Our customers are furniture plants that store cut panels on edge in racks and call them out one at a time in production order. We need a panel sorting robot arm, complete with its stand and panel gripper, as the centre of that cell.

1. Volume is 120 a year. Works cost should stay under €90,000 each, without the control cabinet.
2. It takes panels of up to 60 kg out of a rack slot, where only one face is free, and lays them flat on a conveyor or puts them back on edge.
3. The arm is rated for 120 kg at its tool face, gripper included.
4. It serves slots all round, with no blind sector. The wrist must get 3.1 m out from the turning centre, at any height from 0.6 m to 2.8 m above the floor.
5. Half a turn at full stretch with full load takes 3 s at most.
6. It returns to a slot within ±0.5 mm.
7. If power or air fails, neither arm nor panel may drop.
8. The stand takes at most 2.1 m × 2.1 m of floor. The whole machine weighs at most 2.5 t, for the floors of older halls.
9. Wood dust and chips are everywhere: the arm is to be IP65.
10. Interfaces: three-phase 400 V and 24 V from a separate cabinet, air at 6 bar, anchors in a concrete floor, and a tool face to ISO 9409-1 with a 125 mm bolt circle, so that other grippers fit.
11. We are a machine builder with sheet metal, welding, turning, milling, gear cutting, printing, coating and assembly. Foundries of all kinds, forges, moulders, extruders, hardening shops and the usual catalogue suppliers are within reach.

**Design reasoning**

## What a panel at the end of the arm asks

Three cases size the machine:

- **Holding.** The arm is stretched out level with the full 120 kg.
- **Swinging.** A 60 kg panel sits about 4.3 m from the turning centre at full turning speed.
- **Turning the panel.** It leaves the rack on edge and ends flat, so the hand needs free orientation. A four-axis palletising arm keeps its hand level and cannot do this. I take six axes, A1 to A6 from the floor up.

## Reach and the height of the shoulder

The shoulder (A2) stands 750 mm ahead of A1. The link arm is 1350 long. The wrist centre lies 1400 along and 115 above the elbow. Stretched, that gives 750 + 1350 + 1405 = 3505 mm.

The required heights centre on 1.7 m. A stand of 1200 and a shoulder 550 above its top put A2 at 1750. At 3.1 m out the wrist then covers 1.75 ± 1.44 m, or 0.31 to 3.19 m. With the arm's foot on the floor it would stop at about 2.0 m.

## Choices weighed

| Question | Taken | Rejected | Why |
|---|---|---|---|
| Stand | welded tube frame, about 1 t with gripper and hoses | concrete block | 1.66² × 1.2 m³ × 2400 kg/m³ = 7.9 t |
| Help for A2 | hydraulic cylinder on gas accumulators | counterweight | 4.8 kNm at 0.7 m needs 700 kg, which breaks the 2.5 t |
| Wrist motors | behind the elbow, with line shafts | at the wrist | three 8 kg motors moved 1.69 m take 400 Nm off A3 |
| Holding the panel | vacuum on one face | clamp | the slot leaves one face free |
| A1 to A3 motors | one 30 Nm size, A2's with a larger brake | a size for each axis | A3 needs only 4900/240 = 20 Nm, but one size means 360 a year; the cost aim decides |

## Holding the arm out

Weight and payload ask about 10.2 kNm of A2 when level (estimate). The cylinder has a 63 bore and a 40 rod. At 155 bar it pulls 15.5 × 1861 mm² = 28.8 kN, on a lever of 167 mm: 4.8 kNm. The drive keeps 5.4 kNm. With the link arm upright the pull passes almost through A2, and the drive alone holds the 3.6 kNm of a level forearm.

If the counterbalance loses its gas, a fully loaded level arm asks all 10.2 kNm of A2's brake, and the gauge only shows the pressure. A brake of 36 Nm would hold 36 × 256 = 9.2 kNm and let the arm sink. A2's motor therefore has one of 1.5 × 10,200/256 = 60 Nm, which makes it 20 mm longer and dearer. A1 and A3 keep 36 Nm: with 60 Nm an emergency stop could load their reducers with 14 kNm, over their peak of 12.

| Axis | Needed to hold, kNm | Rated / peak, kNm | Gearing | Speed |
|---|---|---|---|---|
| A1 | – | 4.9 / 12 | 235:1 | 105°/s |
| A2 | 5.4 | 6.5 / 16 | 256:1 | 105°/s |
| A3 | 3.6 | 4.9 / 12 | 240:1 | 110°/s |
| A4 | 0.65 | 0.75 / 1.5 | 151:1 | 190°/s |
| A5 | 0.65 | 0.70 / 1.4 | 151:1 | 180°/s |
| A6 | 0.05, panel gripped on the axis | 0.47 / 0.94 | 104:1 | 260°/s |

The needs are estimates from the links' masses. Each joint runs on a bought cycloidal reducer whose two main bearings also carry the link. Their tilting moments remain to be confirmed with the supplier; A1 sees about 16 kNm.

## Half a turn in three seconds

Stretched and loaded, the inertia about A1 is about 4500 kg m² (estimate). At 12 kNm that gives 2.7 rad/s². Half a turn takes 180/105 + 1.83/2.7 = 2.4 s.

A1 travels ±185°, so a fixed stop would block part of the circle. A dog on the carousel pushes a trailing stop, which itself travels 17.5° each way in a curved slot. At peak torque it takes 12/0.29 = 41 kN.

## Three drives through one forearm

The line shafts are 42 × 1.5 tubes. Over 1020 mm they whirl at about 6700 rpm and run at 4775 at most. Pinions of 20 teeth drive wheels of 52 on three concentric shafts. One turns the A4 reducer. The others pass through mitre gears into spur trains, one in each leg of the fork, to A5 and A6. The controller cancels the coupling between the three.

The forearm's tube is about 240 across with 16 mm walls. Midway it sees about 2.2 kNm, under 4 N/mm²; A3's peak of 12 kNm would make 20. Cast A356 bears about 50 in fatigue, so aluminium is strong enough and saves weight far out. The link arm is ductile iron: the same shape in aluminium would bend more than twice as far, and its weight lies nearer the shoulder.

## Keeping hold of the panel

Twelve cups and two oval suction plates seal about 950 cm². At 0.6 bar and a friction of 0.5 they hold 2850 N along the panel. In a steady swing the panel pulls 60 × √(14.4² + 9.8²) = 1045 N. Braking also pulls 60 × 2.7 × 4.28 = 690 N off an upright panel's face, which leaves 2500 N. Two ejectors each feed half the area, so one circuit alone then holds 1080 N. That is too close on an assumed friction: if a vacuum switch reports a loss, A1 must brake gently. Check valves keep the vacuum if air or power fails.

## Materials and processes at 120 a year

| Pieces | Material | Process |
|---|---|---|
| Base, carousel, link arm, tilting body | ductile iron | sand cast, milled |
| Forearm, fork | aluminium A356 | sand cast, milled |
| Stand frame; its covers | S235; DC01 | sawn tube and laser-cut plate, welded; sheet |
| Gears | 16MnCr5 | turned, hobbed, case-hardened |
| Wrist shafts, tool flange | 42CrMo4 | turned |
| Wrist gear housing; covers | 6061-T6 | turned; milled |
| Gripper plates, beam, rails | 6061-T6 | laser-cut or sawn |
| Motors, reducers, mitre gears, line shafts, vacuum units | – | bought |

Sand patterns suit this volume; permanent moulds for castings this large would not pay back. The castings get about 2° of draft and, on most machined faces, 4 mm of stock or more. Tooth flanks are not ground after hardening, which saves cost but needs backlash: up to 0.30 mm at A1. Behind the 63:1 reducer that is 0.30/123/63 × 4280 = 0.17 mm at the panel.

## Cables and hoses

Fifteen lines rise through a tube in the middle of A1. Over 1.2 m they twist by about 155° a metre at each end of travel. Ten of them continue inside the hollow link arm and cross the elbow in a free loop between two rubber cable stars. Air and bus lines for the gripper run in a 50 mm corrugated hose, which a spring retractor on the forearm keeps taut.

## Order of assembly and service

Weld the stand, then drill its top. Build base, A1 reducer and carousel as one turntable and set it on the stand. Add the A1 motor, then the A2 reducer and motor, the link arm, and the forearm with its A3 drive. The wrist is built on a bench and slid into the forearm; its motors plug in from behind. Counterbalance, hose package, gripper and harness follow, then oil and zeroing. Gear rooms have fill and drain plugs, and each axis has a zeroing cartridge.

## Check against the brief

| Need | Verdict |
|---|---|
| Cost | not costed yet, quotes needed; served by two motor sizes, sand castings and unground flanks |
| 60 kg panel | A5 by estimate 645 of 700 Nm, if the panel's centre lies at the middle of the suction field; grip to be tested; the gripper needs 46 + 20 + 125 + 6 = 197 mm beside the panel where its air hoses bulge out, so the buyer must give the slot's width |
| 120 kg at the tool face | drives suffice by estimate (A2 5.4 of 6.5 kNm, A3 3.6 of 4.9); reducer bearings to be confirmed |
| Reach, heights, full circle | met: 3.5 m; 0.31 to 3.19 m at 3.1 m out; 370° |
| Half turn | 2.4 s by estimate, to be tested |
| ±0.5 mm | to be tested |
| Loss of power or air | the tightest brake, A2's, holds 60 × 256 = 15.4 kNm against 10.2 with the counterbalance's gas lost; panel to be tested |
| Floor, mass | floor met: 1.86 m square over the soles; mass about 2.2 t by estimate, to be weighed |
| IP65 | to be tested |
| Interfaces | met: 400 V, 24 V and air sockets, twelve 26 mm anchor holes, six M10 on 125 mm; anchor pull to be worked out |

Weak spots that stay open:

- A5 has only 8% in hand with the heaviest panel, on estimated masses. The gripper must be weighed, and lightened if it uses that up.
- Over this stand the controller must keep A2 under 40°, and with this hose and gripper A5 within 95°. The end stops lie beyond both, so these limits must be set before release.
- End stops are replaced after a crash at speed. A1's may not catch a full swing: 4500 × 1.83²/2 = 7.5 kJ takes 0.18 m at 41 kN, and its sleeve's wall is 17 mm. It needs a longer, crushable buffer or a safe speed limit near the ends.

design.py (build123d, millimetres) builds the pieces and their assembly, and ends with product, the parts list, where each made piece names the folder of its shop programs. Its other words: bodies: what moves as one, the first standing still; joins: how the copies of a body hold; joints: a tree, each at 0 in the pose drawn; stops: copies that meet at the end of a range; loops: pins that close a linkage; couples: gears, screws, belts and cables; followers: pushed along until they touch; cables: drawn only; order: each copy with the way it comes from, and how far; show: about six seconds of the product at work; stands: false if it is held, hung or bolted down; mounted: what a wall, door or bench holds; carries: the load of its use; yearly: how many are made in a year; spec: the ratings, loads, sizes and flows of such a product; drives: what moves each axis; tools: tool points with their payload; tolerances: datums, sizes and fits that matter, by piece. Part 1 of 5:

FILE: design.py
"""Six-axis shelf robot for sorting furniture panels, with its pedestal, hose package and vacuum gripper.

Each link has a frame of its own: x forward along the arm, y to the side of the A2 and A3 motors, z up.
"""
import functools
import math
from bisect import bisect
from dataclasses import dataclass, replace
from itertools import accumulate

from build123d import *


# ---------------------------------------------------------------- axes and pose
A2_X, A2_Z = 750, 550                 # shoulder, ahead of A1 and above the foot
LINK = 1350                           # A2 to A3
REACH, RISE = 1400, 115               # A3 to the wrist centre, along and above
HAND = 215                            # wrist centre to the tool flange
HEADING = 180
POSE = dict(A1=-38, A2=-66, A3=94, A4=-12, A5=-27, A6=11)
# The ranges are the bare arm's; with this gripper, and over this pedestal's corners, the controller keeps A5 within 95 degrees and A2 under 40
RANGE = dict(A1=(-185, 185), A2=(-120, 70), A3=(-120, 155), A4=(-350, 350), A5=(-125, 125), A6=(-350, 350))

# ---------------------------------------------------------------- shop standards
PITCH = {3: 0.5, 4: 0.7, 5: 0.8, 6: 1, 8: 1.25, 10: 1.5, 12: 1.75, 16: 2, 20: 2.5, 24: 3}
CLEAR = {3: 3.4, 4: 4.5, 5: 5.5, 6: 6.6, 8: 9, 10: 11, 12: 13.5, 16: 17.5, 20: 22, 24: 25}
HEAD = {3: 5.5, 4: 7, 5: 8.5, 6: 10, 8: 13, 10: 16, 12: 18, 16: 24, 20: 30}   # ISO 4762 heads
G14 = (13.16, 1.337)                                                          # ISO 228 pipe thread G1/4
BEARINGS = {6002: (15, 32, 9, 20.4), 6003: (17, 35, 10, 22.8), 6004: (20, 42, 12, 27), 6005: (25, 47, 12, 32),
            6805: (25, 37, 7, 28.8), 6010: (50, 80, 16, 59.6)}                # bore, outside, width, inner ring
BEARINGS["6004-2RS"] = BEARINGS[6004]
CIRCLIPS = {17: (16.2, 1), 20: (19, 1.2), 25: (23.9, 1.2)}                    # DIN 471: groove, thickness
BORE_CLIP = (42, 44.5, 1.75)                                                  # DIN 472: bore, groove, thickness
STOCK = 4                             # machining allowance on castings
DRAFT = 2                             # degrees
LEAD = 1                              # lead-in chamfer of seats and spigots
TIGHT = {17: 0.04, 20: 0.04, 45: 0.06, 110: 0.09}  # interference of a pressed wheel or pin, by its bore
SNUG, GRIP = 0.01, 0.012              # interference in a bearing's inner ring, and round its outer ring
SHRUNK = 0.02                         # a bore P6: its hub is shrunk onto the k5 seat that carries the bearings too, and the key only times it
KEY_PLAY = 0.2                        # over a key's back
BACKLASH = {2: 0.07, 2.5: 0.09, 3: 0.15}
SLIP = 0.06                           # play of a spigot in its bore
PLUG = (16, 1.5, 10)                  # oil plug DIN 906: thread, pitch, length; its taper seals without a spot face
GAUGE = (10, 1, 15.5)                 # zeroing cartridge: thread, pitch, from its seat to the tip of its pin at rest


@dataclass(frozen=True)
class Holes:
    """A pattern of holes in a face; the plane's z points out of the metal. A tapped hole has a pitch, and depth is its thread."""
    plane: Plane
    at: tuple
    d: float
    depth: float
    pitch: float = 0
    through: bool = False
    sink: tuple = (0, 0)              # counterbore: diameter, depth
    reamed: bool = False
    pointed: bool = False             # the drill's point is drawn, where it breaks out

    @property
    def drill(self):
        return round((self.d - self.pitch) * 20 + 0.1) / 20

    @property
    def drilled(self):
        return self.depth + (0 if self.through else 3 * self.pitch)

    @property
    def places(self):
        return [self.plane.location * Pos(u, v) for u, v in self.at]


@dataclass(frozen=True)
class Seat:
    """A machined round face or bore; the plane is its floor. open: the diameter that is free beforehand; mouth: the height of its lead-in."""
    plane: Plane
    d: float
    height: float
    open: float = 0
    mouth: float = 0
    walled: bool = True
    fit: bool = False


def ring(pcd, count, start=0.0):
    return tuple(polar(pcd / 2, start + k * 360 / count) for k in range(count))


def polar(r, angle):
    return (r * math.cos(math.radians(angle)), r * math.sin(math.radians(angle)))


def corners(u, v, middle=(0, 0)):
    return tuple((middle[0] + a * u, middle[1] + b * v) for a, b in ((1, 1), (-1, 1), (-1, -1), (1, -1)))


def tapped(plane, at, m, depth, through=False, **more):
    return Holes(plane, tuple(at), m, depth, PITCH[m], through, **more)


def cleared(plane, at, m, depth, sunk=0):
    return Holes(plane, tuple(at), CLEAR[m], depth, through=True, sink=(HEAD[m] + 2, sunk) if sunk else (0, 0))


def oil_hole(plane, length=0.0, d=10, sunk=2):
    """The thread of an oil plug, and the passage behind it; without a length the thread runs through a wall as thick as the plug."""
    if not length:
        return [Holes(plane, ((0, 0),), PLUG[0], PLUG[2], PLUG[1], True)]
    return [Holes(plane, ((0, 0),), PLUG[0], sunk + PLUG[2] + 2, PLUG[1]), Holes(plane, ((0, 0),), d, length, pointed=True)]


def gauge_hole(plane, wall):
    return Holes(plane, ((0, 0),), GAUGE[0], wall, GAUGE[1], True)


def radial(plane, r, angle, z=0.0):
    """The plane that looks outward at a radius and an angle about another plane's z."""
    return Plane(plane.from_local_coords((*polar(r, angle), z)), x_dir=plane.z_dir, z_dir=plane.from_local_coords((*polar(1, angle), 0)) - plane.origin)


def facing(way, x=0.0, y=0.0, z=0.0):
    """The plane through a point that looks along an axis; its own x is the link's x, or y on an end face."""
    out = Vector(*[(1 if way[0] == "+" else -1) * (way[1] == c) for c in "XYZ"])
    return Plane((x, y, z), x_dir=(0, 1, 0) if way[1] == "X" else (1, 0, 0), z_dir=out)


def flipped(plane):
    return Plane(plane.origin, x_dir=plane.x_dir, z_dir=-plane.z_dir)


def stepped(start, outside, inside=(), edge=0.5):
    """The outline of a turned piece. outside and inside: (diameter, up to height) from start on; every corner that stands out is chamfered."""
    def side(steps):
        heights = [start, *(z for _, z in steps)]
        return [p for (d, z), before in zip(steps, heights) for p in ((d / 2, before), (d / 2, z))]
    points, out = side(outside) + side(inside or [(0, outside[-1][1])])[::-1], []
    for before, p, after in zip(points[-1:] + points, points, points[1:] + points[:1]):
        a, b = Vector(before) - p, Vector(after) - p
        size = min(edge, 0.3 * a.length, 0.3 * b.length)
        convex = a.cross(b).Z < 0 and p[0] > 0
        out += [(round(q.X, 3), round(q.Y, 3)) for q in (a.normalized() * size + p, b.normalized() * size + p)] if convex else [p]
    return out


def flared(profile, bore, mouth, depth):
    """The outline with a cone in place of the chamfer at the upper end of a bore."""
    top = max(z for _, z in profile)
    return [p if math.dist(p, (bore / 2, top)) > LEAD else (mouth / 2, top) if p[1] == top else (bore / 2, top - depth) for p in profile]


def spun(profile, plane=Plane.XY):
    """The solid that a closed (radius, height) outline sweeps about the plane's z."""
    points = [p for k, p in enumerate(profile) if p != profile[k - 1]]
    return Solid.revolve(Face(Wire.make_polygon([(r, 0, z) for r, z in points])), 360, Axis.Z).moved(plane.location)


def turn(profile, plane=Plane.XY, mode=Mode.ADD):
    """Feature: a revolved outline."""
    add(spun(profile, plane), mode=mode)


def band(inside, outside, z0, z1):
    """The outline of a plain ring, by its diameters."""
    return [(inside / 2, z0), (outside / 2, z0), (outside / 2, z1), (inside / 2, z1)]


def drill(*patterns):
    """Feature: hole patterns."""
    tools = []
    for h in patterns:
        rim, floor = h.sink[0] / 2 or h.d / 2, -h.sink[1]
        outline = [(0, 0), (rim, 0), (rim, floor), (h.d / 2, floor), (h.d / 2, -h.depth)]
        if h.drilled > h.depth:
            outline += [(h.drill / 2, -h.depth), (h.drill / 2, -h.drilled)]
        tool = spun(outline + [(0, -h.drilled - 0.3 * h.d * h.pointed)])
        tools += [tool.moved(place) for place in h.places]
    add(tools, mode=Mode.SUBTRACT)


def machine(*seats):
    """Feature: machined faces and bores."""
    for s in seats:
        r = s.d / 2
        wall = [(r, s.mouth - LEAD), (r + LEAD, s.mouth), (r + LEAD, s.height)] if s.mouth else [(r, s.height)]
        turn([(0, 0), (r, 0), *wall, (0, s.height)], s.plane, Mode.SUBTRACT)


@dataclass(frozen=True)
class Key:
    """A parallel key, DIN 6885 A; seat: its depth in the shaft."""
    w: float
    h: float
    length: float
    seat: float

    def reach(self, shaft):
        return shaft / 2 - self.seat + self.h


def keyseat(key, shaft, z):
    """Feature: a closed keyseat on the shaft's +x side."""
    add(make_key(key).moved(key_plane(key, shaft, z).location), mode=Mode.SUBTRACT)


def key_plane(key, shaft, z):
    return Plane((shaft / 2 - key.seat, 0, z), x_dir=(0, 0, 1), z_dir=(1, 0, 0))


def block(x0, x1, y0, y1, z0, z1, mode=Mode.ADD):
    """Feature: a box between limits."""
    add(Solid.make_box(x1 - x0, y1 - y0, z1 - z0, Plane((x0, y0, z0))), mode=mode)


def keyway(width, reach, z0, z1):
    """Feature: a broached keyway on the bore's +x side."""
    block(0, reach + KEY_PLAY, -width / 2, width / 2, z0, z1, Mode.SUBTRACT)


def flank(module, teeth, r, backlash):
    """Half the angle of an involute tooth, 20 degrees, at a radius."""
    involute = lambda a: math.tan(a) - a
    pitch, pressure = module * teeth / 2, math.radians(20)
    return math.degrees((math.pi * module / 2 - backlash) / (2 * pitch) + involute(pressure) - involute(math.acos(min(pitch * math.cos(pressure) / r, 1))))


def toothed(module, teeth, z):
    """The face of a spur gear, with a tooth on +x."""
    pitch = module * teeth / 2
    root, tip = pitch - 1.25 * module, pitch + module
    foot, edges = max(root, pitch * math.cos(math.radians(20))), []
    for k in range(teeth):
        at = lambda r, side, k=k: (*polar(r, k * 360 / teeth + side * flank(module, teeth, r, BACKLASH[module])), z)
        middle = (foot + tip) / 2
        edges += [Edge.make_three_point_arc(at(foot, s), at(middle, s), at(tip, s)) for s in (-1, 1)]
        edges += [Edge.make_line(at(tip, -1), at(tip, 1)), Edge.make_line(at(root, 1), at(root, -1, k + 1))]
        edges += [Edge.make_line(at(root, s), at(foot, s)) for s in (-1, 1) if foot > root]
    return Face(Wire(edges))


def cut_teeth(module, teeth, z0, z1):
    """Feature: hobbed teeth, on a blank turned to their tips."""
    rim = Face(Wire.make_circle(module * (teeth / 2 + 2), Plane.XY.offset(z0)), [toothed(module, teeth, z0).outer_wire()])
    add(Solid.extrude(rim, (0, 0, z1 - z0)), mode=Mode.SUBTRACT)


def outline(points, radius=0.0):
    """A polygon with rounded corners, as a face; a third number in a point is that corner's own radius."""
    face = Face(Wire.make_polygon([p[:2] for p in points]))
    for p in points:
        if r := p[2] if len(p) > 2 else radius:
            face = face.fillet_2d(r, [face.vertices().sort_by_distance((p[0], p[1], 0))[0]])
    return face if face.normal_at().Z > 0 else -face


def wrap(circles):
    """The face inside a band drawn round circles (x, y, radius), which are listed anticlockwise."""
    runs = []
    for (x0, y0, r0), (x1, y1, r1) in zip(circles, circles[1:] + circles[:1]):
        angle = math.degrees(math.atan2(y1 - y0, x1 - x0) - math.acos((r0 - r1) / math.hypot(x1 - x0, y1 - y0)))
        runs.append((Vector(x0, y0) + polar(r0, angle), Vector(x1, y1) + polar(r1, angle)))
    edges = []
    for (a, b), (c, _) in zip(runs, runs[1:] + runs[:1]):
        edges += [Edge.make_line(a, b), Edge.make_tangent_arc(b, b - a, c)]
    return Face(Wire(edges))


def drafted(section_at, plane, below, above):
    """A cast block that tapers both ways from its parting plane; section_at(inset) gives its outline."""
    slope = math.tan(math.radians(DRAFT))
    levels = ([-below] if below else []) + [0] + ([above] if above else [])
    return Solid.make_loft([section_at(abs(h) * slope).outer_wire().moved(plane.offset(h).location) for h in levels], ruled=True)


def drafted_block(u0, u1, v0, v1, plane, reach):
    return drafted(lambda i: outline([(u0 + i, v0 + i), (u1 - i, v0 + i), (u1 - i, v1 - i), (u0 + i, v1 - i)]), plane, reach, reach)


def boss(d, length, plane, edge=0.0):
    """A round cast boss that stands on the plane: d across at its tip, with draft and a broken edge."""
    root = d / 2 + length * math.tan(math.radians(DRAFT))
    return spun([(0, 0), (root, 0), (d / 2, length - edge), (d / 2 - edge, length), (0, length)], plane)


# ---------------------------------------------------------------- sculpted castings, lofted through rows
def section(x, y0, y1, z0, z1, n, mid, slope):
    """The outline across X at x: y0 to y1 wide at height mid, z0 to z1 high; n: how full it is above and below."""
    y, half, edges = (y0 + y1) / 2, (y1 - y0) / 2, []
    for high, power in zip((z1 - mid, z0 - mid), n):
        lean = min(slope * abs(high), 0.6 * half)
        turns = [k * math.pi / 400 for k in range(401)]
        rise = [abs(math.sin(t)) ** (2 / power) if 0 < k < 400 else 0 for k, t in enumerate(turns)]
        fine = [Vector(x, y + (half - lean * r) * math.copysign(abs(math.cos(t)) ** (2 / power), math.cos(t)), mid + high * r) for t, r in zip(turns, rise)]
        run = [0, *accumulate((b - a).length for a, b in zip(fine, fine[1:]))]
        spots = [(bisect(run, s := run[-1] * k / 12) - 1, s) for k in range(1, 12)]
        points = [fine[0], *(fine[i] + (fine[i + 1] - fine[i]) * ((s - run[i]) / (run[i + 1] - run[i])) for i, s in spots), fine[-1]]
        ways = [Vector(0, -lean, way * high).normalized() * (run[-1] / 12) for way in (1, -1)]
        edges.append(Edge.make_spline(points, ways, parameters=list(range(13)), scale=False))
    return Wire(edges)


def domed(row, depth):
    """Rows that close an end with a dome."""
    x, y0, y1, z0, z1, n, mid = row
    y = (y0 + y1) / 2
    return [(x + depth * (1 - math.sqrt(1 - f * f)), y + (y0 - y) * f, y + (y1 - y) * f, mid + (z0 - mid) * f, mid + (z1 - mid) * f, n, mid)
            for f in (0.12, 0.2, 0.3, 0.4, 0.5, 0.6, 0.7, 0.8, 0.87, 0.93, 0.97, 0.99, 1)]


def even(rows, count):
    """Rows at even steps, on curves that pass through the given ones and never overshoot them."""
    flat = [(*r[:5], *r[5], r[6]) for r in rows]
    steps = [math.hypot(b[0] - a[0], max(abs(v - u) for u, v in zip(a[1:5], b[1:5]))) for a, b in zip(flat, flat[1:])]
    rates = [[(v - u) / h for u, v in zip(a, b)] for a, b, h in zip(flat, flat[1:], steps)]
    slopes = [rates[0], *([2 * p * q / (p + q) if p * q > 0 else 0 for p, q in zip(a, b)] for a, b in zip(rates, rates[1:])), rates[-1]]
    out = []
    for i in range(count):
        s, k = i * sum(steps) / (count - 1), 0
        while k < len(steps) - 1 and s > steps[k]:
            s, k = s - steps[k], k + 1
        t, h = s / steps[k], steps[k]
        r = [(1 + 2 * t) * (1 - t) ** 2 * a + t * (1 - t) ** 2 * h * p + t * t * (3 - 2 * t) * b + t * t * (t - 1) * h * q for a, b, p, q in zip(flat[k], flat[k + 1], slopes[k], slopes[k + 1])]
        out.append((*r[:5], (r[5], r[6]), r[7]))
    return out


def inset(rows, wall):
    """The rows of the room inside a wall."""
    def slope(k, i):
        a, b = rows[max(k - 1, 0)], rows[min(k + 1, len(rows) - 1)]
        return (b[i] - a[i]) / (b[0] - a[0])
    return [(r[0], *(r[i] + wall * math.hypot(1, slope(k, i)) * (1 if i % 2 else -1) for i in range(1, 5)), *r[5:]) for k, r in enumerate(rows)]


def sculpted(rows, wall=0.0, nose=0.0, count=24):
    """A smooth solid along x through rows (x, bottom, top, -near side, far side, fullness far and near), parted at y = 0; nose: the depth of a dome at its front."""
    rows = inset([(*r, 0) for r in rows], wall)
    if nose:
        rows = rows[:-1] + domed((rows[-1][0] - wall, *rows[-1][1:]), wall - nose)[::-1]
    rows = even(rows, count)
    near = [(rows[max(k - 1, 0)], rows[min(k + 1, len(rows) - 1)]) for k in range(len(rows))]
    steep = [min(math.hypot(1, max(abs(b[1] - a[1]), abs(b[2] - a[2])) / (b[0] - a[0])), 4) for a, b in near]
    return Solid.make_loft([section(*r, math.tan(math.radians(DRAFT)) * s).moved(Plane.XZ.location) for r, s in zip(rows, steep)])


# ---------------------------------------------------------------- bought drives, by their catalogue sizes
@dataclass(frozen=True)
class Motor:
    """An AC servo motor with resolver and holding brake, IEC flange; z = 0 is its flange face and the shaft points to +z."""
    name: str
    side: float
    length: float
    pilot: float
    pcd: float
    m: int
    flange: float
    shaft: float
    reach: float
    key: tuple                        # width, and how far it stands from the axis
    kg: float
    longer: float = 0                 # the part of its length that a larger brake adds

    @property
    def bolts(self):
        return ring(self.pcd, 4, 45)


@dataclass(frozen=True)
class Reducer:
    """A two-stage cycloidal reducer; z = 0 is the back of its case flange and the output looks to +z."""
    name: str
    ratio: float
    d: float                          # case flange
    pilot: float                      # case body
    back: float
    flange: float
    front: float
    out: float                        # the carrier's face
    carrier: float
    spigot: float                     # centring on the carrier's face
    bore: float                       # for the input gear
    case_bolts: tuple                 # bolt circle, count, thread
    carrier_bolts: tuple
    through_bolted: bool              # the carrier's screws pass through it from behind
    kg: float
    gear_kg: float                    # its input gear

    @property
    def case_ring(self):
        pcd, count, _ = self.case_bolts
        return ring(pcd, count, 180 / count) if count else tuple(polar(pcd / 2, side + a) for side in (90, 270) for a in (-28, -10, 10, 28))

    @property
    def carrier_ring(self):
        return ring(*self.carrier_bolts[:2], 180 / self.carrier_bolts[1])


# Motor and reducer sizes
MAIN_MOTOR = Motor("AC servo motor 400 V 6.3 kW 30 Nm, 75 Nm peak, 4500 rpm, frame 190, with resolver and 24 V brake of 36 Nm", 190, 320, 180, 215, 12, 18, 32, 58, (10, 19), 29)
# A2's brake holds the loaded arm even if the counterbalance has lost its gas
A2_MOTOR = replace(MAIN_MOTOR, name=MAIN_MOTOR.name.replace("36 Nm", "60 Nm"), length=340, kg=31, longer=20)
WRIST_MOTOR = Motor("AC servo motor 400 V 2.5 kW 6 Nm, 12 Nm peak, 6000 rpm, frame 110, with resolver and 24 V brake of 8 Nm", 110, 220, 95, 115, 8, 12, 19, 40, (6, 12), 8)
R1 = Reducer("hollow cycloidal reducer 4900 Nm 63:1", 63, 470, 410, 45, 30, 40, 50, 340, 164, 124, (440, 20, 12), (270, 12, 16), False, 88, 4)
R2 = Reducer("cycloidal reducer 7000 Nm 256:1", 256, 396, 340, 32, 30, 85, 105, 290, 100, 56, (368, 16, 12), (216, 12, 16), False, 84, 1.5)
R3 = Reducer("cycloidal reducer 4900 Nm 240:1", 240, 326, 274, 16, 28, 78, 95, 230, 100, 56, (300, 16, 12), (172, 12, 16), False, 46, 4.8)
R4 = Reducer("hollow cycloidal reducer 1000 Nm 58:1", 58, 240, 192, 24, 46, 46, 50, 160, 94, 50, (216, 0, 10), (120, 8, 10), True, 18, 0.65)
R5 = Reducer("cycloidal reducer 800 Nm 58:1", 58, 172, 140, 6, 12, 58, 64, 116, 50, 25, (156, 8, 8), (82, 8, 8), True, 7.5, 0.2)
R6 = Reducer("cycloidal reducer 500 Nm 40:1", 40, 156, 126, 20, 14, 60, 65, 104, 36, 25, (142, 12, 6), (62, 10, 8), False, 7, 0.55)
PILOT_HEIGHT = 4                      # of a motor's centring spigot
SPIGOT = 6                            # of the centring spigot on a reducer's carrier
# Each axis is zeroed where a cartridge on one link feels the notch in the reducer's case on the other: at A2 = -90, A3 = 90 and the others at 0
ZERO_NOTCH = {R1: 144, R2: 0, R3: 90, R4: 0, R5: 270, R6: 90}              # its angle on the case
OIL_WAY = 105                         # radius of the drain through the A1 reducer's carrier

# ================================================================ end stops and gauge posts
# A1, A2, A3 and A5 meet a buffer within a degree and a half past each end of their range. The stops hold the drives' peak torque
# (41 kN on A1, 60 kN on A2 and A3), and are changed after a crash at speed
STOP_FOOT, STOP_PILOT, STOP_D, STOP_L = (136, 24), 50, 70, 181             # buffer pin of A2 and A3
SLEEVE = (63, 100, 70)                # its sleeve: bore, outside, length
SLEEVE_Z = STOP_L - 6 - SLEEVE[2]
STOP_PIN = stepped(-SPIGOT, [(STOP_PILOT - SLIP, 0), STOP_FOOT, (STOP_D, SLEEVE_Z), (SLEEVE[0] + 1, STOP_L - 6), (SLEEVE[0] + 4, STOP_L)], edge=LEAD)
STOP_HOLES = cleared(Plane.XY.offset(STOP_FOOT[1]), ring(104, 6), 16, STOP_FOOT[1])
HOLDER_BOLTS = ((20, 0), (-20, 0))    # of a harness holder
STOP_END_HOLES = tapped(Plane.XY.offset(STOP_L), HOLDER_BOLTS, 8, 16)
# A1 turns more than once, so its stop trails: the carousel's dog pushes it along a curved slot to either end. The guide's x runs rearward from A1
TRAIL_R, TRAIL, TRAIL_D, TRAIL_SLEEVE = 290, 17.5, 40, (36, 70, 60)        # radius and half angle of its travel; its neck; its sleeve
SHOE_W, SHOE_T, SHOE_ANGLE = 60, 14, 8                                     # its foot, which runs in a track under the guide
GUIDE_R, GUIDE_ANGLE, GUIDE_BACK, GUIDE_W, GUIDE_H = 243, 29, 360, 304, 45
TRAIL_SEAT = GUIDE_H + 2
TRAILING_STOP = stepped(0, [(100, SHOE_T - 0.3), (TRAIL_D - 0.3, TRAIL_SEAT), (TRAIL_SLEEVE[0] + 1, TRAIL_SEAT + TRAIL_SLEEVE[2]),
                            (TRAIL_D - 0.3, TRAIL_SEAT + TRAIL_SLEEVE[2] + 5)], edge=LEAD)
GUIDE_HOLES = cleared(Plane.XY.offset(GUIDE_H), ((312, 134), (342, 45), (342, -45), (312, -134)), 16, GUIDE_H, 17)
GUIDE_PINS = Holes(Plane.XY.offset(GUIDE_H), ((342, 100), (342, -100)), 16, GUIDE_H, through=True, reamed=True)
GAUGE_POST = (15, 40, 42)             # carries the zeroing cartridge of A1, A2 or A3
POST_HOLES = cleared(Plane.XY.offset(GAUGE_POST[2]), ((0, 14), (0, -14)), 6, GAUGE_POST[2])
POST_GAUGE = gauge_hole(facing("+X", GAUGE_POST[0] / 2, 0, GAUGE_POST[2] - 11), GAUGE_POST[0])


def stop_seats(plane):
    return [Seat(plane, STOP_FOOT[0] + 16, STOCK + 2, walled=False), Seat(plane.offset(-SPIGOT - 1), STOP_PILOT, SPIGOT + 2, 0, SPIGOT + 1)]


def post_threads(face, rim, angle):
    """A gauge post's screw holes in a face, 3 mm off a rim of that diameter; the post stands on their plane."""
    out = radial(face, rim / 2 + 3 + GAUGE_POST[0] / 2, angle)
    return tapped(Plane(out.origin, x_dir=out.z_dir, z_dir=face.z_dir), POST_HOLES.at, 6, 12)


def bow(r, angle):
    return Edge.make_three_point_arc(polar(r, -angle), (r, 0), polar(r, angle))


def trail_sector(width, angle, corner):
    """A part of the ring that the trailing stop runs on."""
    arcs = [bow(TRAIL_R + side * width / 2, angle) for side in (-1, 1)]
    face = Face(Wire([*arcs, *[Edge.make_line(arcs[0] @ end, arcs[1] @ end) for end in (0, 1)]]))
    return face.fillet_2d(corner, face.vertices())


def guide_faces():
    """The guide's outline, the roof of the shoe's track, and the slot in its top."""
    ends = [polar(GUIDE_R, GUIDE_ANGLE), (GUIDE_W / 2 / math.tan(math.radians(GUIDE_ANGLE)), GUIDE_W / 2), (GUIDE_BACK, GUIDE_W / 2)]
    rim = Wire.make_polygon(ends + [(x, -y) for x, y in ends[::-1]], close=False)
    slot = Face(SlotArc(bow(TRAIL_R, TRAIL), TRAIL_D, mode=Mode.PRIVATE).wire())
    return Face(Wire([bow(GUIDE_R, GUIDE_ANGLE), *rim.edges()])), trail_sector(SHOE_W, TRAIL + SHOE_ANGLE + 1, 12).moved(Pos(0, 0, SHOE_T)), slot.moved(Pos(0, 0, GUIDE_H))


def shoe_face():
    return trail_sector(SHOE_W - 0.2, SHOE_ANGLE, 10).moved(Pos(-TRAIL_R, 0))


def make_stop_guide():
    rim, *tracks = guide_faces()
    with BuildPart() as guide:
        extrude(rim, amount=GUIDE_H, dir=(0, 0, 1))
        for track in tracks:
            extrude(track, amount=GUIDE_H, dir=(0, 0, -1), mode=Mode.SUBTRACT)
        drill(GUIDE_HOLES, GUIDE_PINS)
    return guide.part


def make_trailing_stop():
    with BuildPart() as stop:
        turn(TRAILING_STOP)
        extrude(shoe_face(), amount=2 * TRAIL_SEAT + TRAIL_SLEEVE[2], dir=(0, 0, 1), mode=Mode.INTERSECT)
    return stop.part


def make_gauge_post():
    thickness, width, height = GAUGE_POST
    with BuildPart() as post:
        block(-thickness / 2, thickness / 2, -width / 2, width / 2, 0, height)
        drill(POST_HOLES, POST_GAUGE)
    return post.part


# ================================================================ base
FOOT, FOOT_CUT, FOOT_T = 740, 165, 32
FOOT_BOLTS = corners(312, 212) + corners(212, 312)
FOOT_PINS = ((0, 335), (0, -335))     # a round pin and a diamond pin
FOOT_PIN = (20, 40)                   # diameter, length; half of it stands in the foot
DIAMOND = (3, 60)                     # the diamond pin's head: width of a land, angle between its flanks
NECK, BASE_H, BASE_WALL, DECK = 425, 172, 18, 30
FLARE = (335, 128)                    # radius at the foot, and the height where the neck begins
BOX_X, BOX_W = -388, 330              # connector housing at the rear; its top is faced with the deck
WINDOW = (270, 102, 82)               # its opening: width, height, middle
TUBE_D, TUBE_BORE, TUBE_TOP = 90, 80, 372          # cable tube through A1
TUBE_FLANGE = (140, 8)
BASE_TOP, BASE_UNDER, BASE_REAR = facing("+Z", z=BASE_H), facing("-Z"), facing("-X", x=BOX_X, z=WINDOW[2])
DECK_UNDER = facing("-Z", z=BASE_H - DECK)
BASE_SEATS_UNDER = [Seat(BASE_UNDER, 876, STOCK + 0.5, 556, walled=False), Seat(DECK_UNDER, R1.carrier_bolts[0] + 36, STOCK + 2, 100)]
BASE_SEATS_TOP = [Seat(BASE_TOP, NECK + 10, STOCK + 1, 80, walled=False),
                  Seat(BASE_TOP.offset(-SPIGOT - 1), R1.spigot, SPIGOT + 2, 80, SPIGOT + 1),
                  Seat(BASE_TOP.offset(-DECK + 5), TUBE_D, DECK - SPIGOT - 5, 80, fit=True),
                  *[Seat(facing("+Z", x, y, FOOT_T), 52, STOCK + 4) for x, y in FOOT_BOLTS]]
FOOT_HOLES = cleared(facing("+Z", z=FOOT_T), FOOT_BOLTS, 24, FOOT_T)
FOOT_PIN_HOLES = Holes(BASE_UNDER, FOOT_PINS, FOOT_PIN[0], FOOT_T + 8, through=True, reamed=True)
BASE_RING = cleared(DECK_UNDER, R1.carrier_ring, 16, DECK)
TUBE_SCREWS = tapped(DECK_UNDER, ring(116, 4, 45), 6, 12)
PLATE_SCREWS = tapped(BASE_REAR, corners(148, 64) + ((0, 64), (0, -64)), 6, 13)
GUIDE_SEAT = BASE_TOP.rotated((0, 0, 180))
GUIDE_THREADS = [tapped(GUIDE_SEAT, GUIDE_HOLES.at, 16, 26), Holes(GUIDE_SEAT, GUIDE_PINS.at, 16, 20, reamed=True)]
A1_POST = post_threads(BASE_TOP, R1.d, -ZERO_NOTCH[R1])
A1_DRAIN = oil_hole(facing("+X", NECK / 2 + 2, 0, BASE_H - DECK / 2), NECK / 2 - OIL_WAY + 8, 12)
DRAIN_WAY = Holes(BASE_TOP, ((OIL_WAY, 0),), 10, DECK / 2 - 1)


def foot_outline(inside=0.0):
    a, b = FOOT / 2 - inside, FOOT / 2 - FOOT_CUT - inside * math.tan(math.pi / 8)
    return outline([(a, -b), (a, b), (b, a), (-b, a), (-a, b), (-a, -b), (-b, -a), (b, -a)], 60 - inside)


def bell(wall, floor, top):
    """The flared neck of the base, or the room inside its wall."""
    r, z = NECK / 2 - wall, FLARE[1] - wall
    skirt, knee = (FLARE[0] - 3 * wall, 0, FOOT_T - wall), (r + 3, 0, z)
    edges = [Edge.make_tangent_arc(knee, (0.05, 0, -1), skirt),
             *Wire.make_polygon([skirt, (skirt[0] + 2, 0, floor), (0, 0, floor), (0, 0, top), (r - 8, 0, top), (r, 0, top - 8), knee], close=False).edges()]
    return Solid.revolve(Face(Wire(edges)), 360, Axis.Z)


@functools.cache
def base_skin():
    with BuildPart() as skin:
        add(drafted(foot_outline, Plane.XY.offset(-STOCK), 0, FOOT_T + 2 * STOCK - 1))
        add(bell(0, 0, BASE_H + STOCK))
        rear = BOX_X - STOCK - 6
        add(drafted(lambda i: outline(corners((-100 - rear) / 2 - i, BOX_W / 2 + 6 - i, ((rear - 100) / 2, 0)), 14), Plane.XY.offset(-STOCK), 0, BASE_H + 2 * STOCK))
    return skin.part


@functools.cache
def base_room():
    with BuildPart() as room:
        add(bell(BASE_WALL, -STOCK - 1, BASE_H - DECK - STOCK))
        with BuildSketch(BASE_REAR.offset(20)):
            RectangleRounded(*WINDOW[:2], 16)
        extrude(amount=BOX_X + 70)
        turn(stepped(100, [(100, BASE_H - DECK + 7), (80, BASE_H + STOCK + 1)], edge=2))
    return room.part


def make_base():
    with BuildPart() as base:
        add(base_skin())
        add(base_room(), mode=Mode.SUBTRACT)
        split(bisect_by=BASE_REAR, keep=Keep.BOTTOM)
        machine(*BASE_SEATS_UNDER, *BASE_SEATS_TOP)
        split(bisect_by=BASE_TOP, keep=Keep.BOTTOM)
        drill(FOOT_HOLES, FOOT_PIN_HOLES, BASE_RING, TUBE_SCREWS, PLATE_SCREWS, *GUIDE_THREADS, A1_POST, *A1_DRAIN, DRAIN_WAY)
    return base.part


# ================================================================ carousel
SKIRT_D, SKIRT_Z, SKIRT_TOP = 480, BASE_H + R1.out, 322
FLOOR_Z, FLOOR_T = 354, 32            # the floor that carries the A1 motor
A1_MODULE, A1_TEETH = 3, (22, 82)
A1_OFFSET = A1_MODULE * sum(A1_TEETH) / 2
POD = [(-140, 340, 400, -150, 60, (3, 3)), (-70, 330, 445, -182, 75, (3, 3)), (20, 328, 502, -208, 88, (3.5, 3)), (180, 330, 596, -238, 98, (4, 2.8)),
       (346, 346, 678, -256, 100, (4, 2.6)), (507, 352, 735, -268, 100, (4, 2.5)), (650, 338, 759, -275, 100, (4, 2.5)), (A2_X + 214, 336, 764, -275, 100, (4, 2.5))]
POD_NOSE, POD_WALL = 214, 17
TUB = [(-300, 586, 14), (-300, 490, 40), (-150, 346, 40), (230, 346, 40), (318, 378, 40), (318, 530, 40), (250, 586, 40)]
TUB_W, TUB_TOP = 272, 592
DECK_PAD = (-200, 0, 84, 60)         # middle and half sizes of the pad for the supply bracket
TUB_ROOM = (-100, 284, 232)           # from, to, width
TUB_REAR = [(-60, 566), (-280, 566), (-280, 490), (-142, 366), (-60, 366)]                 # cored under its deck
POCKET = [(A2_X + 16, A2_Z, 150), (555, A2_Z - 12, 30)]
A2_FACE, A2_MOTOR_Y = -110, -40
PIVOT_X, PIVOT_Z, PIVOT_Y = -240, 524, -300        # rear pivot of the counterbalance
STOP2 = polar(270, 205)               # A2 buffer, from the axis
DOG, DOG_W = [(215, SKIRT_Z + 4), (316, SKIRT_Z + 4), (316, 290), (276, 348), (215, 348)], 50     # it meets A1's trailing stop
FLUTES = Holes(facing("-Z", z=SKIRT_Z), ring(SKIRT_D + 6, R1.case_bolts[1])[1:], 32, 52)
SKIRT_FACE, FLOOR, DECK_TOP = facing("-Z", z=SKIRT_Z), facing("+Z", A1_OFFSET, 0, FLOOR_Z), facing("+Z", *DECK_PAD[:2], TUB_TOP)
A2_PLANE, A2_MOTOR_PLANE = facing("-Y", A2_X, A2_FACE, A2_Z), facing("+Y", A2_X, A2_MOTOR_Y, A2_Z)
PIVOT_PLANE = facing("-Y", PIVOT_X, PIVOT_Y, PIVOT_Z)
STOP2_PLANE = A2_PLANE.shift_origin(A2_PLANE.from_local_coords(STOP2))
SEAL_T, SEAL_LEAD = 10, 1.5           # a seal's width; the chamfer of an input gear, which enters against the lip
A1_SEAL, INPUT_SEAL = (TUBE_D, 110), (56, 80)      # shaft, bore
PIN_D, PIN_DEPTH = 40, 30             # counterbalance pins
CAROUSEL_SEATS = {
    "-Z": [Seat(SKIRT_FACE, SKIRT_D + 10, STOCK + 2.5, R1.pilot - 12, walled=False), Seat(SKIRT_FACE.offset(-R1.back - 3), R1.pilot, R1.back + 4, R1.pilot - 12, R1.back + 3)],
    "+Z": [Seat(DECK_TOP, 216, STOCK + 1.5, walled=False), Seat(FLOOR.offset(-PILOT_HEIGHT - 1), MAIN_MOTOR.pilot, PILOT_HEIGHT + 2, 96, PILOT_HEIGHT + 1),
           Seat(facing("+Z", z=FLOOR_Z - SEAL_T), A1_SEAL[1], SEAL_T + STOCK + 2, 100)],
    "-Y": [Seat(A2_PLANE, 430, STOCK + 1, R2.pilot - 20, walled=False), Seat(A2_PLANE.offset(-R2.back - 2), R2.pilot, R2.back + 3, 70, R2.back + 2),
           Seat(A2_PLANE.offset(-R2.back - 2 - SEAL_T), INPUT_SEAL[1], SEAL_T + 1, 70, SEAL_T),
           *stop_seats(STOP2_PLANE),
           Seat(PIVOT_PLANE, 120, STOCK + 1, walled=False), Seat(PIVOT_PLANE.offset(-PIN_DEPTH - 1), PIN_D, PIN_DEPTH + 2, 0, PIN_DEPTH + 1)],
    "+Y": [Seat(A2_MOTOR_PLANE, 262, STOCK + 1, 70), Seat(A2_MOTOR_PLANE.offset(-PILOT_HEIGHT - 1), MAIN_MOTOR.pilot, PILOT_HEIGHT + 2, 70, PILOT_HEIGHT + 1)]}
MOTOR_PAD = MAIN_MOTOR.side / 2 + 3   # half the pocket that the A1 motor stands in
MOTOR_LEDGE = (218, 343, 34, 26)      # under the motor's front screws: middle and half sizes
SKIRT_RING = tapped(SKIRT_FACE, R1.case_ring, 12, 24)
A1_MOTOR_HOLES = tapped(FLOOR, MAIN_MOTOR.bolts, 12, 20)
A2_RING = tapped(A2_PLANE, R2.case_ring, 12, 24)
A2_MOTOR_HOLES = tapped(A2_MOTOR_PLANE, MAIN_MOTOR.bolts, 12, 20)
PIVOT_THREAD = tapped(PIVOT_PLANE.offset(-PIN_DEPTH - 1), [(0, 0)], 16, 33, True)
STOP2_THREADS = tapped(STOP2_PLANE, STOP_HOLES.at, 16, 34)
TUB_HOLDER = facing("-Y", -30, -TUB_W / 2, 545)     # harness plate
TUB_HOLDER_HOLES = tapped(TUB_HOLDER, HOLDER_BOLTS, 8, (TUB_W - TUB_ROOM[2]) / 2, True)
DECK_HOLES = tapped(DECK_TOP, corners(50, 30), 8, 16)
# Oil goes in through the floor for A1 and above the motor's flange for A2; A2 drains under its head
CAROUSEL_OIL = [oil_hole(facing("+Z", -55, 80, FLOOR_Z + STOCK), FLOOR_T + STOCK + 2), oil_hole(A2_MOTOR_PLANE.shift_origin((A2_X, A2_MOTOR_Y, A2_Z + 113)), A2_MOTOR_Y - A2_FACE - R2.back),
                oil_hole(radial(A2_PLANE, R2.d / 2 + 4, 270, -R2.back - 5), 50)]
FLOOR_TOP = facing("+Z", z=FLOOR_Z + STOCK)
TUBE_PLATE_HOLES, CAROUSEL_EARTH = tapped(FLOOR_TOP, ((0, 74), (0, -74)), 8, 18), tapped(FLOOR_TOP, [(-55, -80)], 8, 12)
FORK_HOLES = tapped(facing("+Y", 275, 260, 512), corners(50, 42), 16, 72, True)          # for the transport fork pockets


def shrinking(points, radius=0.0):
    """An outline for a drafted block: a function of how far it is drawn in."""
    face = outline(points, radius)
    return lambda inside: Face(face.outer_wire().offset_2d(-inside)) if inside else face


def pocket_block(grown, y0, y1):
    """The pocket of the A2 motor, with draft."""
    sections = [wrap([(x, z, r + grown + (y1 - y) / 34) for x, z, r in POCKET]).outer_wire().moved(Plane.XZ.offset(-y).location) for y in (y0, y1)]
    return Solid.make_loft(sections, ruled=True)


@functools.cache
def carousel_skin():
    with BuildPart() as skin:
        add(sculpted(POD, nose=POD_NOSE, count=30))
        add(drafted(shrinking(TUB), Plane.XZ, TUB_W / 2, TUB_W / 2))
        add(drafted(lambda i: outline(corners(DECK_PAD[2] - i, 16 - i), 6), facing("+Y", DECK_PAD[0], 0, TUB_TOP + STOCK - 15), DECK_PAD[3], DECK_PAD[3]))
        with BuildSketch(Plane.XZ):   # skirt round the A1 reducer, with a domed shoulder
            with BuildLine():
                Polyline((120, FLOOR_Z + 22), (0, FLOOR_Z + 26), (0, SKIRT_Z - 10), (SKIRT_D / 2, SKIRT_Z - 10), (SKIRT_D / 2, SKIRT_TOP))
                ThreePointArc((SKIRT_D / 2, SKIRT_TOP), (190, FLOOR_Z + 4), (120, FLOOR_Z + 22))
            make_face()
        revolve(axis=Axis.Z)
        extrude(outline([(-250, -20), (250, -20), (250, -1.6), (0, -6), (-250, -1.6)]).moved(facing("+X", z=SKIRT_Z).location), amount=250, both=True, mode=Mode.SUBTRACT)      # draft
        add(drafted(lambda i: outline(corners(MOTOR_LEDGE[2] - i, MOTOR_LEDGE[3] - i, MOTOR_LEDGE[:2]), 8), Plane.XZ, MOTOR_PAD, MOTOR_PAD))
        add(boss(R2.d + 4, STOCK - A2_FACE, facing("-Y", A2_X, 0, A2_Z), 2))
        add(boss(STOP_FOOT[0] + 4, STOCK - A2_FACE - 1, STOP2_PLANE.offset(A2_FACE), 2))
        add(drafted(shrinking(DOG, 8), Plane.XZ, DOG_W / 2, DOG_W / 2))
        add(boss(96, STOCK - PIVOT_Y - 100, facing("-Y", PIVOT_X, -100, PIVOT_Z), 2))
        add([boss(R2.pilot - 12, R2.back + 4, flipped(A2_PLANE.offset(STOCK + 2)), 3), boss(PIN_D - 10, PIN_DEPTH + 2, flipped(PIVOT_PLANE.offset(STOCK + 2)), 3)], mode=Mode.SUBTRACT)
    return skin.part


@functools.cache
def carousel_room():
    with BuildPart() as room:
        add(sculpted(POD[1:], POD_WALL, POD_NOSE))
        turn(band(0, R2.d + 12, -STOCK, 100), flipped(A2_MOTOR_PLANE), Mode.SUBTRACT)                # the wall that carries A2
        turn(band(0, STOP_FOOT[0] + 4, -48, 10), STOP2_PLANE, Mode.SUBTRACT)
        turn(band(0, 620, SKIRT_Z, FLOOR_Z + STOCK + 14), mode=Mode.SUBTRACT)                        # the floor
        rear, front, side = *TUB_ROOM[:2], TUB_ROOM[2] / 2
        opening = outline([(front + 2, 0, 0), (front - 2, side), (rear + 2, side), (rear - 2, 0, 0), (rear + 2, -side), (front - 2, -side)], 40)
        extrude(opening.moved(Pos(0, 0, FLOOR_Z + STOCK)), amount=360, dir=(0, 0, 1))
        extrude(outline(TUB_REAR, 20).moved(Plane.XZ.offset(88).location), amount=side + 84, dir=(0, 1, 0))
        turn(stepped(-230, [(56, -PIN_DEPTH - 34)], edge=5), PIVOT_PLANE)
        add(pocket_block(-2, A2_MOTOR_Y + 14, 310))
        turn([(0, -12), (150, -12), (158, 30), (0, 30)], Plane((POCKET[0][0] + 8, 216, A2_Z), z_dir=(*polar(1, 72), 0)))      # bevel of the pocket's mouth
        turn(stepped(SKIRT_Z - 70, [(R1.pilot - 10, FLOOR_Z - FLOOR_T)], edge=8))
        turn(stepped(-FLOOR_T - 10, [(TUBE_D + 4, -16), (A1_SEAL[1] - 4, 20)], edge=1), facing("+Z", z=FLOOR_Z))
        turn(stepped(-FLOOR_T - 10, [(80, -11), (100, 20)], edge=2), FLOOR)
        turn([(0, 20), (37, 20), (37, -11), (31, -11), (31, -20), (37, -20), (37, -40), (35.5, -80), (0, -80)], A2_MOTOR_PLANE)
    return room.part


def motor_pad():
    return outline(corners(MOTOR_PAD, MOTOR_PAD), 18).moved(FLOOR.location)


def make_carousel():
    with BuildPart() as carousel:
        add(carousel_skin())
        add(carousel_room(), mode=Mode.SUBTRACT)
        extrude(motor_pad(), amount=STOCK + 6, dir=(0, 0, 1), mode=Mode.SUBTRACT)
        for seats in CAROUSEL_SEATS.values():
            machine(*seats)
        drill(FLUTES, SKIRT_RING, A1_MOTOR_HOLES, A2_RING, A2_MOTOR_HOLES, PIVOT_THREAD, STOP2_THREADS, DECK_HOLES, FORK_HOLES, TUB_HOLDER_HOLES)
        drill(TUBE_PLATE_HOLES, CAROUSEL_EARTH, *[h for holes in CAROUSEL_OIL for h in holes])
    return carousel.part


# ================================================================ link arm
LINK_FACE, LINK_BACK, LINK_MID = A2_FACE - R2.out, PIVOT_Y, -262           # inner and outer machined faces, parting
SHANK = [(40, 384, -226, -296, 24), (130, 366, -222, -304, 26), (230, 338, -204, -346, 30), (340, 316, -170, -362, 32), (520, 296, -163, -362, 32),
         (770, 266, -166, -354, 30), (1020, 240, -174, -346, 28), (1150, 250, -200, -336, 28), (1250, 278, -224, -312, 28), (LINK - 30, 292, -226, -298, 24)]
SHANK_WALL, SHANK_ROOM = 14, (110, 1260)           # rows above: height, width, inner ridge, outer ridge, half the edge land
HUB_D, HEAD_D, HUB_WEB, HEAD_BACK = 420, 336, 45, LINK_BACK - 24
LUG = 170                             # the counterbalance pin, behind A2
EAR = [polar(180, 16.7), polar(296, 16.7), polar(296, 23), polar(190, 42)]  # one on each side of the hub meets the A2 buffer
WINDOWS, WINDOW_SIZE = (330, 720, 1080), (86, 130)  # cable and core openings in the far side
HUB_IN, HEAD_IN = facing("+Y", y=LINK_FACE), facing("+Y", 0, LINK_FACE, LINK)
HUB_OUT, HEAD_OUT = facing("-Y", y=LINK_FACE - HUB_WEB), facing("-Y", 0, LINK_FACE - HUB_WEB, LINK)
LUG_PLANE = facing("-Y", -LUG, LINK_BACK, 0)
LINK_SEATS = {
    "+Y": [Seat(HUB_IN, HUB_D + 16, STOCK + 8, 92, walled=False), Seat(HEAD_IN, HEAD_D + 16, STOCK + 8, 92, walled=False),
           Seat(HUB_IN.offset(-SPIGOT - 1), R2.spigot, SPIGOT + 2, 92, SPIGOT + 1), Seat(HEAD_IN.offset(-SPIGOT - 1), R3.spigot, SPIGOT + 2, 92, SPIGOT + 1)],
    "-Y": [Seat(HUB_OUT, R2.carrier_bolts[0] + 34, STOCK + 2, 120), Seat(HEAD_OUT, R3.carrier_bolts[0] + 34, STOCK + 2, 120),
           Seat(LUG_PLANE, 76, STOCK + 2), Seat(LUG_PLANE.offset(-PIN_DEPTH - 1), PIN_D, PIN_DEPTH + 2, 0, PIN_DEPTH + 1)]}
HUB_RING = cleared(HUB_OUT, R2.carrier_ring, 16, HUB_WEB)
HEAD_RING = cleared(HEAD_OUT, R3.carrier_ring, 16, HUB_WEB)
LINK_POSTS = [post_threads(HUB_IN, R2.pilot, -ZERO_NOTCH[R2]), post_threads(HEAD_IN, R3.pilot, -ZERO_NOTCH[R3])]
LINK_EARTH = tapped(facing("-Y", 0, -366, 520), [(0, 0)], 8, 11)
LUG_THREAD = tapped(LUG_PLANE.offset(-PIN_DEPTH - 1), [(0, 0)], 16, 32)
HEAD_HOLDER = facing("-Y", 0, HEAD_BACK, LINK - 134)                       # harness bracket
HEAD_HOLDER_HOLES = tapped(HEAD_HOLDER, HOLDER_BOLTS, 8, 16, True)


def blended(points, z):
    """A polygon at a height; the third number of a corner says how far its blend runs along both edges."""
    corner = [Vector(x, y, z) for x, y, _ in points]
    ends = [[c + (corner[(k + side) % len(corner)] - c).normalized() * points[k][2] for side in (-1, 1)] for k, c in enumerate(corner)]
    return Wire([edge for c, (a, b), (after, _) in zip(corner, ends, ends[1:] + ends[:1]) for edge in (Edge.make_bezier(a, c, b), Edge.make_line(b, after))])


def shank(rows, wall=0.0, count=16):
    """The link arm's body: an eight-sided section with a ridge along each side."""
    rows = even([(z, -w / 2, w / 2, outer, inner, (land, land), LINK_MID) for z, w, inner, outer, land in rows], count)
    wires = []
    for z, _, half, outer, inner, (land, _), mid in rows:
        half, land = half - wall, land - 0.7 * wall
        lean = land / 6
        points = [(half, mid, 4), (half - lean, mid + land, 5), (0, inner - 1.15 * wall, 12), (lean - half, mid + land, 5),
                  (-half, mid, 4), (lean - half, mid - land, 5), (0, outer + 1.15 * wall, 12), (half - lean, mid - land, 5)]
        wires.append(blended(points, z))
    return Solid.make_loft(wires)


def hub(d, back, z):
    """A joint head of the link arm, with draft to both sides and a rounded outer edge."""
    near, far = LINK_FACE + STOCK - LINK_MID, back - LINK_MID
    face = outline([(0, far, 0), (d / 2 - 3, far, 10), (d / 2, 0, 60), (d / 2 - 3, near, 2), (0, near, 0)])
    return Solid.revolve(face, 360, Axis.Y).moved(Pos(0, LINK_MID, z))


@functools.cache
def link_skin():
    with BuildPart() as skin:
        add(shank(SHANK))
        add([hub(HUB_D, LINK_BACK - STOCK, 0), hub(HEAD_D, HEAD_BACK, LINK)])
        add(drafted_block(-23, 23, HUB_D / 2 - 10, HUB_D / 2 + 1, facing("+Y", y=LINK_MID), 10))     # the gate's pad
        add([drafted(shrinking([(side * x, z) for x, z in EAR], 6), facing("-Y", y=LINK_MID), 42, 34) for side in (1, -1)])
        add(boss(24, 12, LINK_EARTH.plane.offset(-12), 1))
        for plane, reducer in ((HUB_OUT, R2), (HEAD_OUT, R3)):      # recess for the bolt ring
            r = reducer.carrier_bolts[0] / 2 + 19
            turn([(0, STOCK), (r, STOCK), (r + 6, 110), (0, 110)], plane, Mode.SUBTRACT)
    return skin.part


@functools.cache
def link_room():
    with BuildPart() as room:
        add(shank(SHANK, SHANK_WALL))
        block(-250, 250, -400, -100, *SHANK_ROOM, Mode.INTERSECT)
        for plane, reducer, d, height in ((HUB_OUT, R2, HUB_D, 27), (HEAD_OUT, R3, HEAD_D, 48)):      # a gallery, the wall round the bolt ring, the core's opening
            turn(stepped(SHANK_WALL + 3 - HUB_WEB, [(d - 32, height)], edge=6), plane)
            turn(band(0, reducer.carrier_bolts[0] + 80, -80, 120), plane, Mode.SUBTRACT)
            turn([(0, -85), (45, -85), (46, -HUB_WEB - STOCK), (46.5, 14 - HUB_WEB), (39, 14 - HUB_WEB), (39, -6), (60, -6), (60, STOCK), (58.5, 40), (0, 40)], plane)
        turn(band(0, 58, -100, 10), LUG_PLANE, Mode.SUBTRACT)
        with BuildSketch(Plane.XZ.offset(-LINK_MID + 5)):
            with Locations(*[(0, z) for z in WINDOWS]):
                SlotOverall(WINDOW_SIZE[1] + 4, WINDOW_SIZE[0] + 4, rotation=90)
        extrude(amount=150, taper=1.2)
    return room.part


def make_link_arm():
    with BuildPart() as arm:
        add(link_skin())
        add(link_room(), mode=Mode.SUBTRACT)
        for seats in LINK_SEATS.values():
            machine(*seats)
        drill(HUB_RING, HEAD_RING, LUG_THREAD, HEAD_HOLDER_HOLES, *LINK_POSTS, LINK_EARTH)
    return arm.part


# ================================================================ forearm housing
TUBE_OD, ARM_REAR, ARM_FRONT, ARM_WALL = 240, -182, 976, 16
ARM = [(ARM_REAR - 10, -14, 258, -130, 130, (5, 5)), (-70, -62, 252, -122, 112, (4, 4)), (40, -104, 248, -120, 112, (3.5, 3.5)), (170, -96, 244, -120, 114, (3, 3)),
       (330, -48, 240, -120, 118, (2.5, 2.5)), (500, -14, 237, -121, 121, (2.1, 2.1)), (700, -7, 237, -121, 121, (2, 2)), (ARM_FRONT + 10, -7, 237, -121, 121, (2, 2))]
A3_FACE, A3_MOTOR_Y = LINK_FACE + R3.out, 125
STOP3 = polar(265, 17.5)              # A3 buffer, midway between the link arm's two ends of travel
WRIST_MODULE, WRIST_TEETH = 2, (20, 52)
SHAFT_R = WRIST_MODULE * sum(WRIST_TEETH) / 2
SHAFTS = dict(A4=polar(SHAFT_R, 90), A5=polar(SHAFT_R, 218), A6=polar(SHAFT_R, 322))      # y, z from the forearm's axis
ARM_SPIGOT = (196, 10)
GUIDE_FLANGE = 4                      # of a drive shaft's guide, under the motor's spigot
PADS, PAD_TOP, PAD_SIZE = (225, 675), 256, (80, 70)                        # for the hose retractor
SIDE_PAD = facing("+Y", 370, 130, 95)
A3_PLANE, A3_MOTOR_PLANE = facing("-Y", y=A3_FACE), facing("+Y", y=A3_MOTOR_Y)
STOP3_PLANE = Plane((STOP3[0], A3_FACE, STOP3[1]), x_dir=(-STOP3[1], 0, STOP3[0]), z_dir=(0, -1, 0))
ARM_REAR_PLANE, ARM_FRONT_PLANE = facing("-X", ARM_REAR, 0, RISE), facing("+X", ARM_FRONT, 0, RISE)
MOTOR_PLANES = {axis: facing("-X", ARM_REAR, y, RISE + z) for axis, (y, z) in SHAFTS.items()}

ARM_SEATS = {
    "-Y": [Seat(A3_PLANE, R3.d + 30, STOCK + 7, R3.pilot - 20, walled=False), Seat(A3_PLANE.offset(-R3.back - 2), R3.pilot, R3.back + 3, 70, R3.back + 2),
           Seat(A3_PLANE.offset(-R3.back - 2 - SEAL_T), INPUT_SEAL[1], SEAL_T + 1, 70, SEAL_T),
           *stop_seats(STOP3_PLANE)],
    "+Y": [Seat(A3_MOTOR_PLANE, 290, STOCK + 8, 70, walled=False), Seat(A3_MOTOR_PLANE.offset(-PILOT_HEIGHT - 1), MAIN_MOTOR.pilot, PILOT_HEIGHT + 2, 70, PILOT_HEIGHT + 1),
           Seat(SIDE_PAD, 170, STOCK + 2, walled=False)],
    "+Z": [Seat(facing("+Z", x, 0, PAD_TOP), 130, STOCK + 4, walled=False) for x in PADS],
    "-X": [Seat(ARM_REAR_PLANE, 360, 11, walled=False),
           *[Seat(p.offset(-PILOT_HEIGHT - GUIDE_FLANGE), WRIST_MOTOR.pilot, PILOT_HEIGHT + GUIDE_FLANGE + 1, 76, PILOT_HEIGHT + GUIDE_FLANGE) for p in MOTOR_PLANES.values()]],
    "+X": [Seat(ARM_FRONT_PLANE, TUBE_OD + 20, 11, ARM_SPIGOT[0] - 20, walled=False), Seat(ARM_FRONT_PLANE.offset(-ARM_SPIGOT[1] - 2), ARM_SPIGOT[0], ARM_SPIGOT[1] + 3, ARM_SPIGOT[0] - 14, ARM_SPIGOT[1] + 2),
           Seat(ARM_FRONT_PLANE.offset(-47), ARM_SPIGOT[0] - 4, 36, ARM_SPIGOT[0] - 14)]}
A3_RING = tapped(A3_PLANE, R3.case_ring, 12, 26)
A3_MOTOR_HOLES = tapped(A3_MOTOR_PLANE, MAIN_MOTOR.bolts, 12, 22)
STOP3_THREADS = tapped(STOP3_PLANE, STOP_HOLES.at, 16, 34, True)
A3_OIL = [oil_hole(radial(A3_PLANE, R3.d / 2 + 5, angle, -R3.back - 6), 49) for angle in (225, 315)]      # one drains while the other sets the level
CLIP_THREAD = tapped(facing("-Y", -130, -126, 160), [(0, 0)], 8, 16)       # for the harness
WRIST_MOTOR_HOLES = [tapped(p, WRIST_MOTOR.bolts, 8, 16) for p in MOTOR_PLANES.values()]
ARM_FRONT_RING = tapped(ARM_FRONT_PLANE, R4.case_ring, 10, 24)
PAD_HOLES = [tapped(facing("+Z", x, 0, PAD_TOP), ((0, 22), (0, -22)), 8, 16) for x in PADS]
SIDE_HOLES = tapped(SIDE_PAD, corners(45, 22), 8, 14)


def drum(wall, far, near):
    """The elbow drum between the A3 reducer and its motor, or the room inside its wall."""
    r = R3.d / 2 + 3 - wall
    face = outline([(0, far, 0), (r, far, 2), (r + 5, 0, 80), (r + 1, 56, 60), (134 - 1.2 * wall, near, 4), (0, near, 0)])
    return Solid.revolve(face, 360, Axis.Y)


@functools.cache
def forearm_skin():
    with BuildPart() as skin:
        add(sculpted(ARM, count=20))
        add(drum(0, A3_FACE - STOCK, A3_MOTOR_Y + STOCK))
        add(boss(R3.pilot - 12, R3.back + 4, flipped(A3_PLANE.offset(STOCK + 2)), 3), mode=Mode.SUBTRACT)
        add([boss(STOP_FOOT[0] + 4, 60 + STOCK, STOP3_PLANE.offset(-60), 2), boss(28, 20, CLIP_THREAD.plane.offset(-20), 1)])
        add(drafted(lambda i: outline(corners(66 - i, 42 - i), 12), SIDE_PAD.offset(-50), 0, 50 + STOCK))
        for x in PADS:
            add(drafted(lambda i: outline(corners(PAD_SIZE[1] / 2 - i, 20 - i), 6), facing("+Y", x, 0, PAD_TOP + STOCK + 2 - 20), PAD_SIZE[0] / 2, PAD_SIZE[0] / 2))
    return skin.part
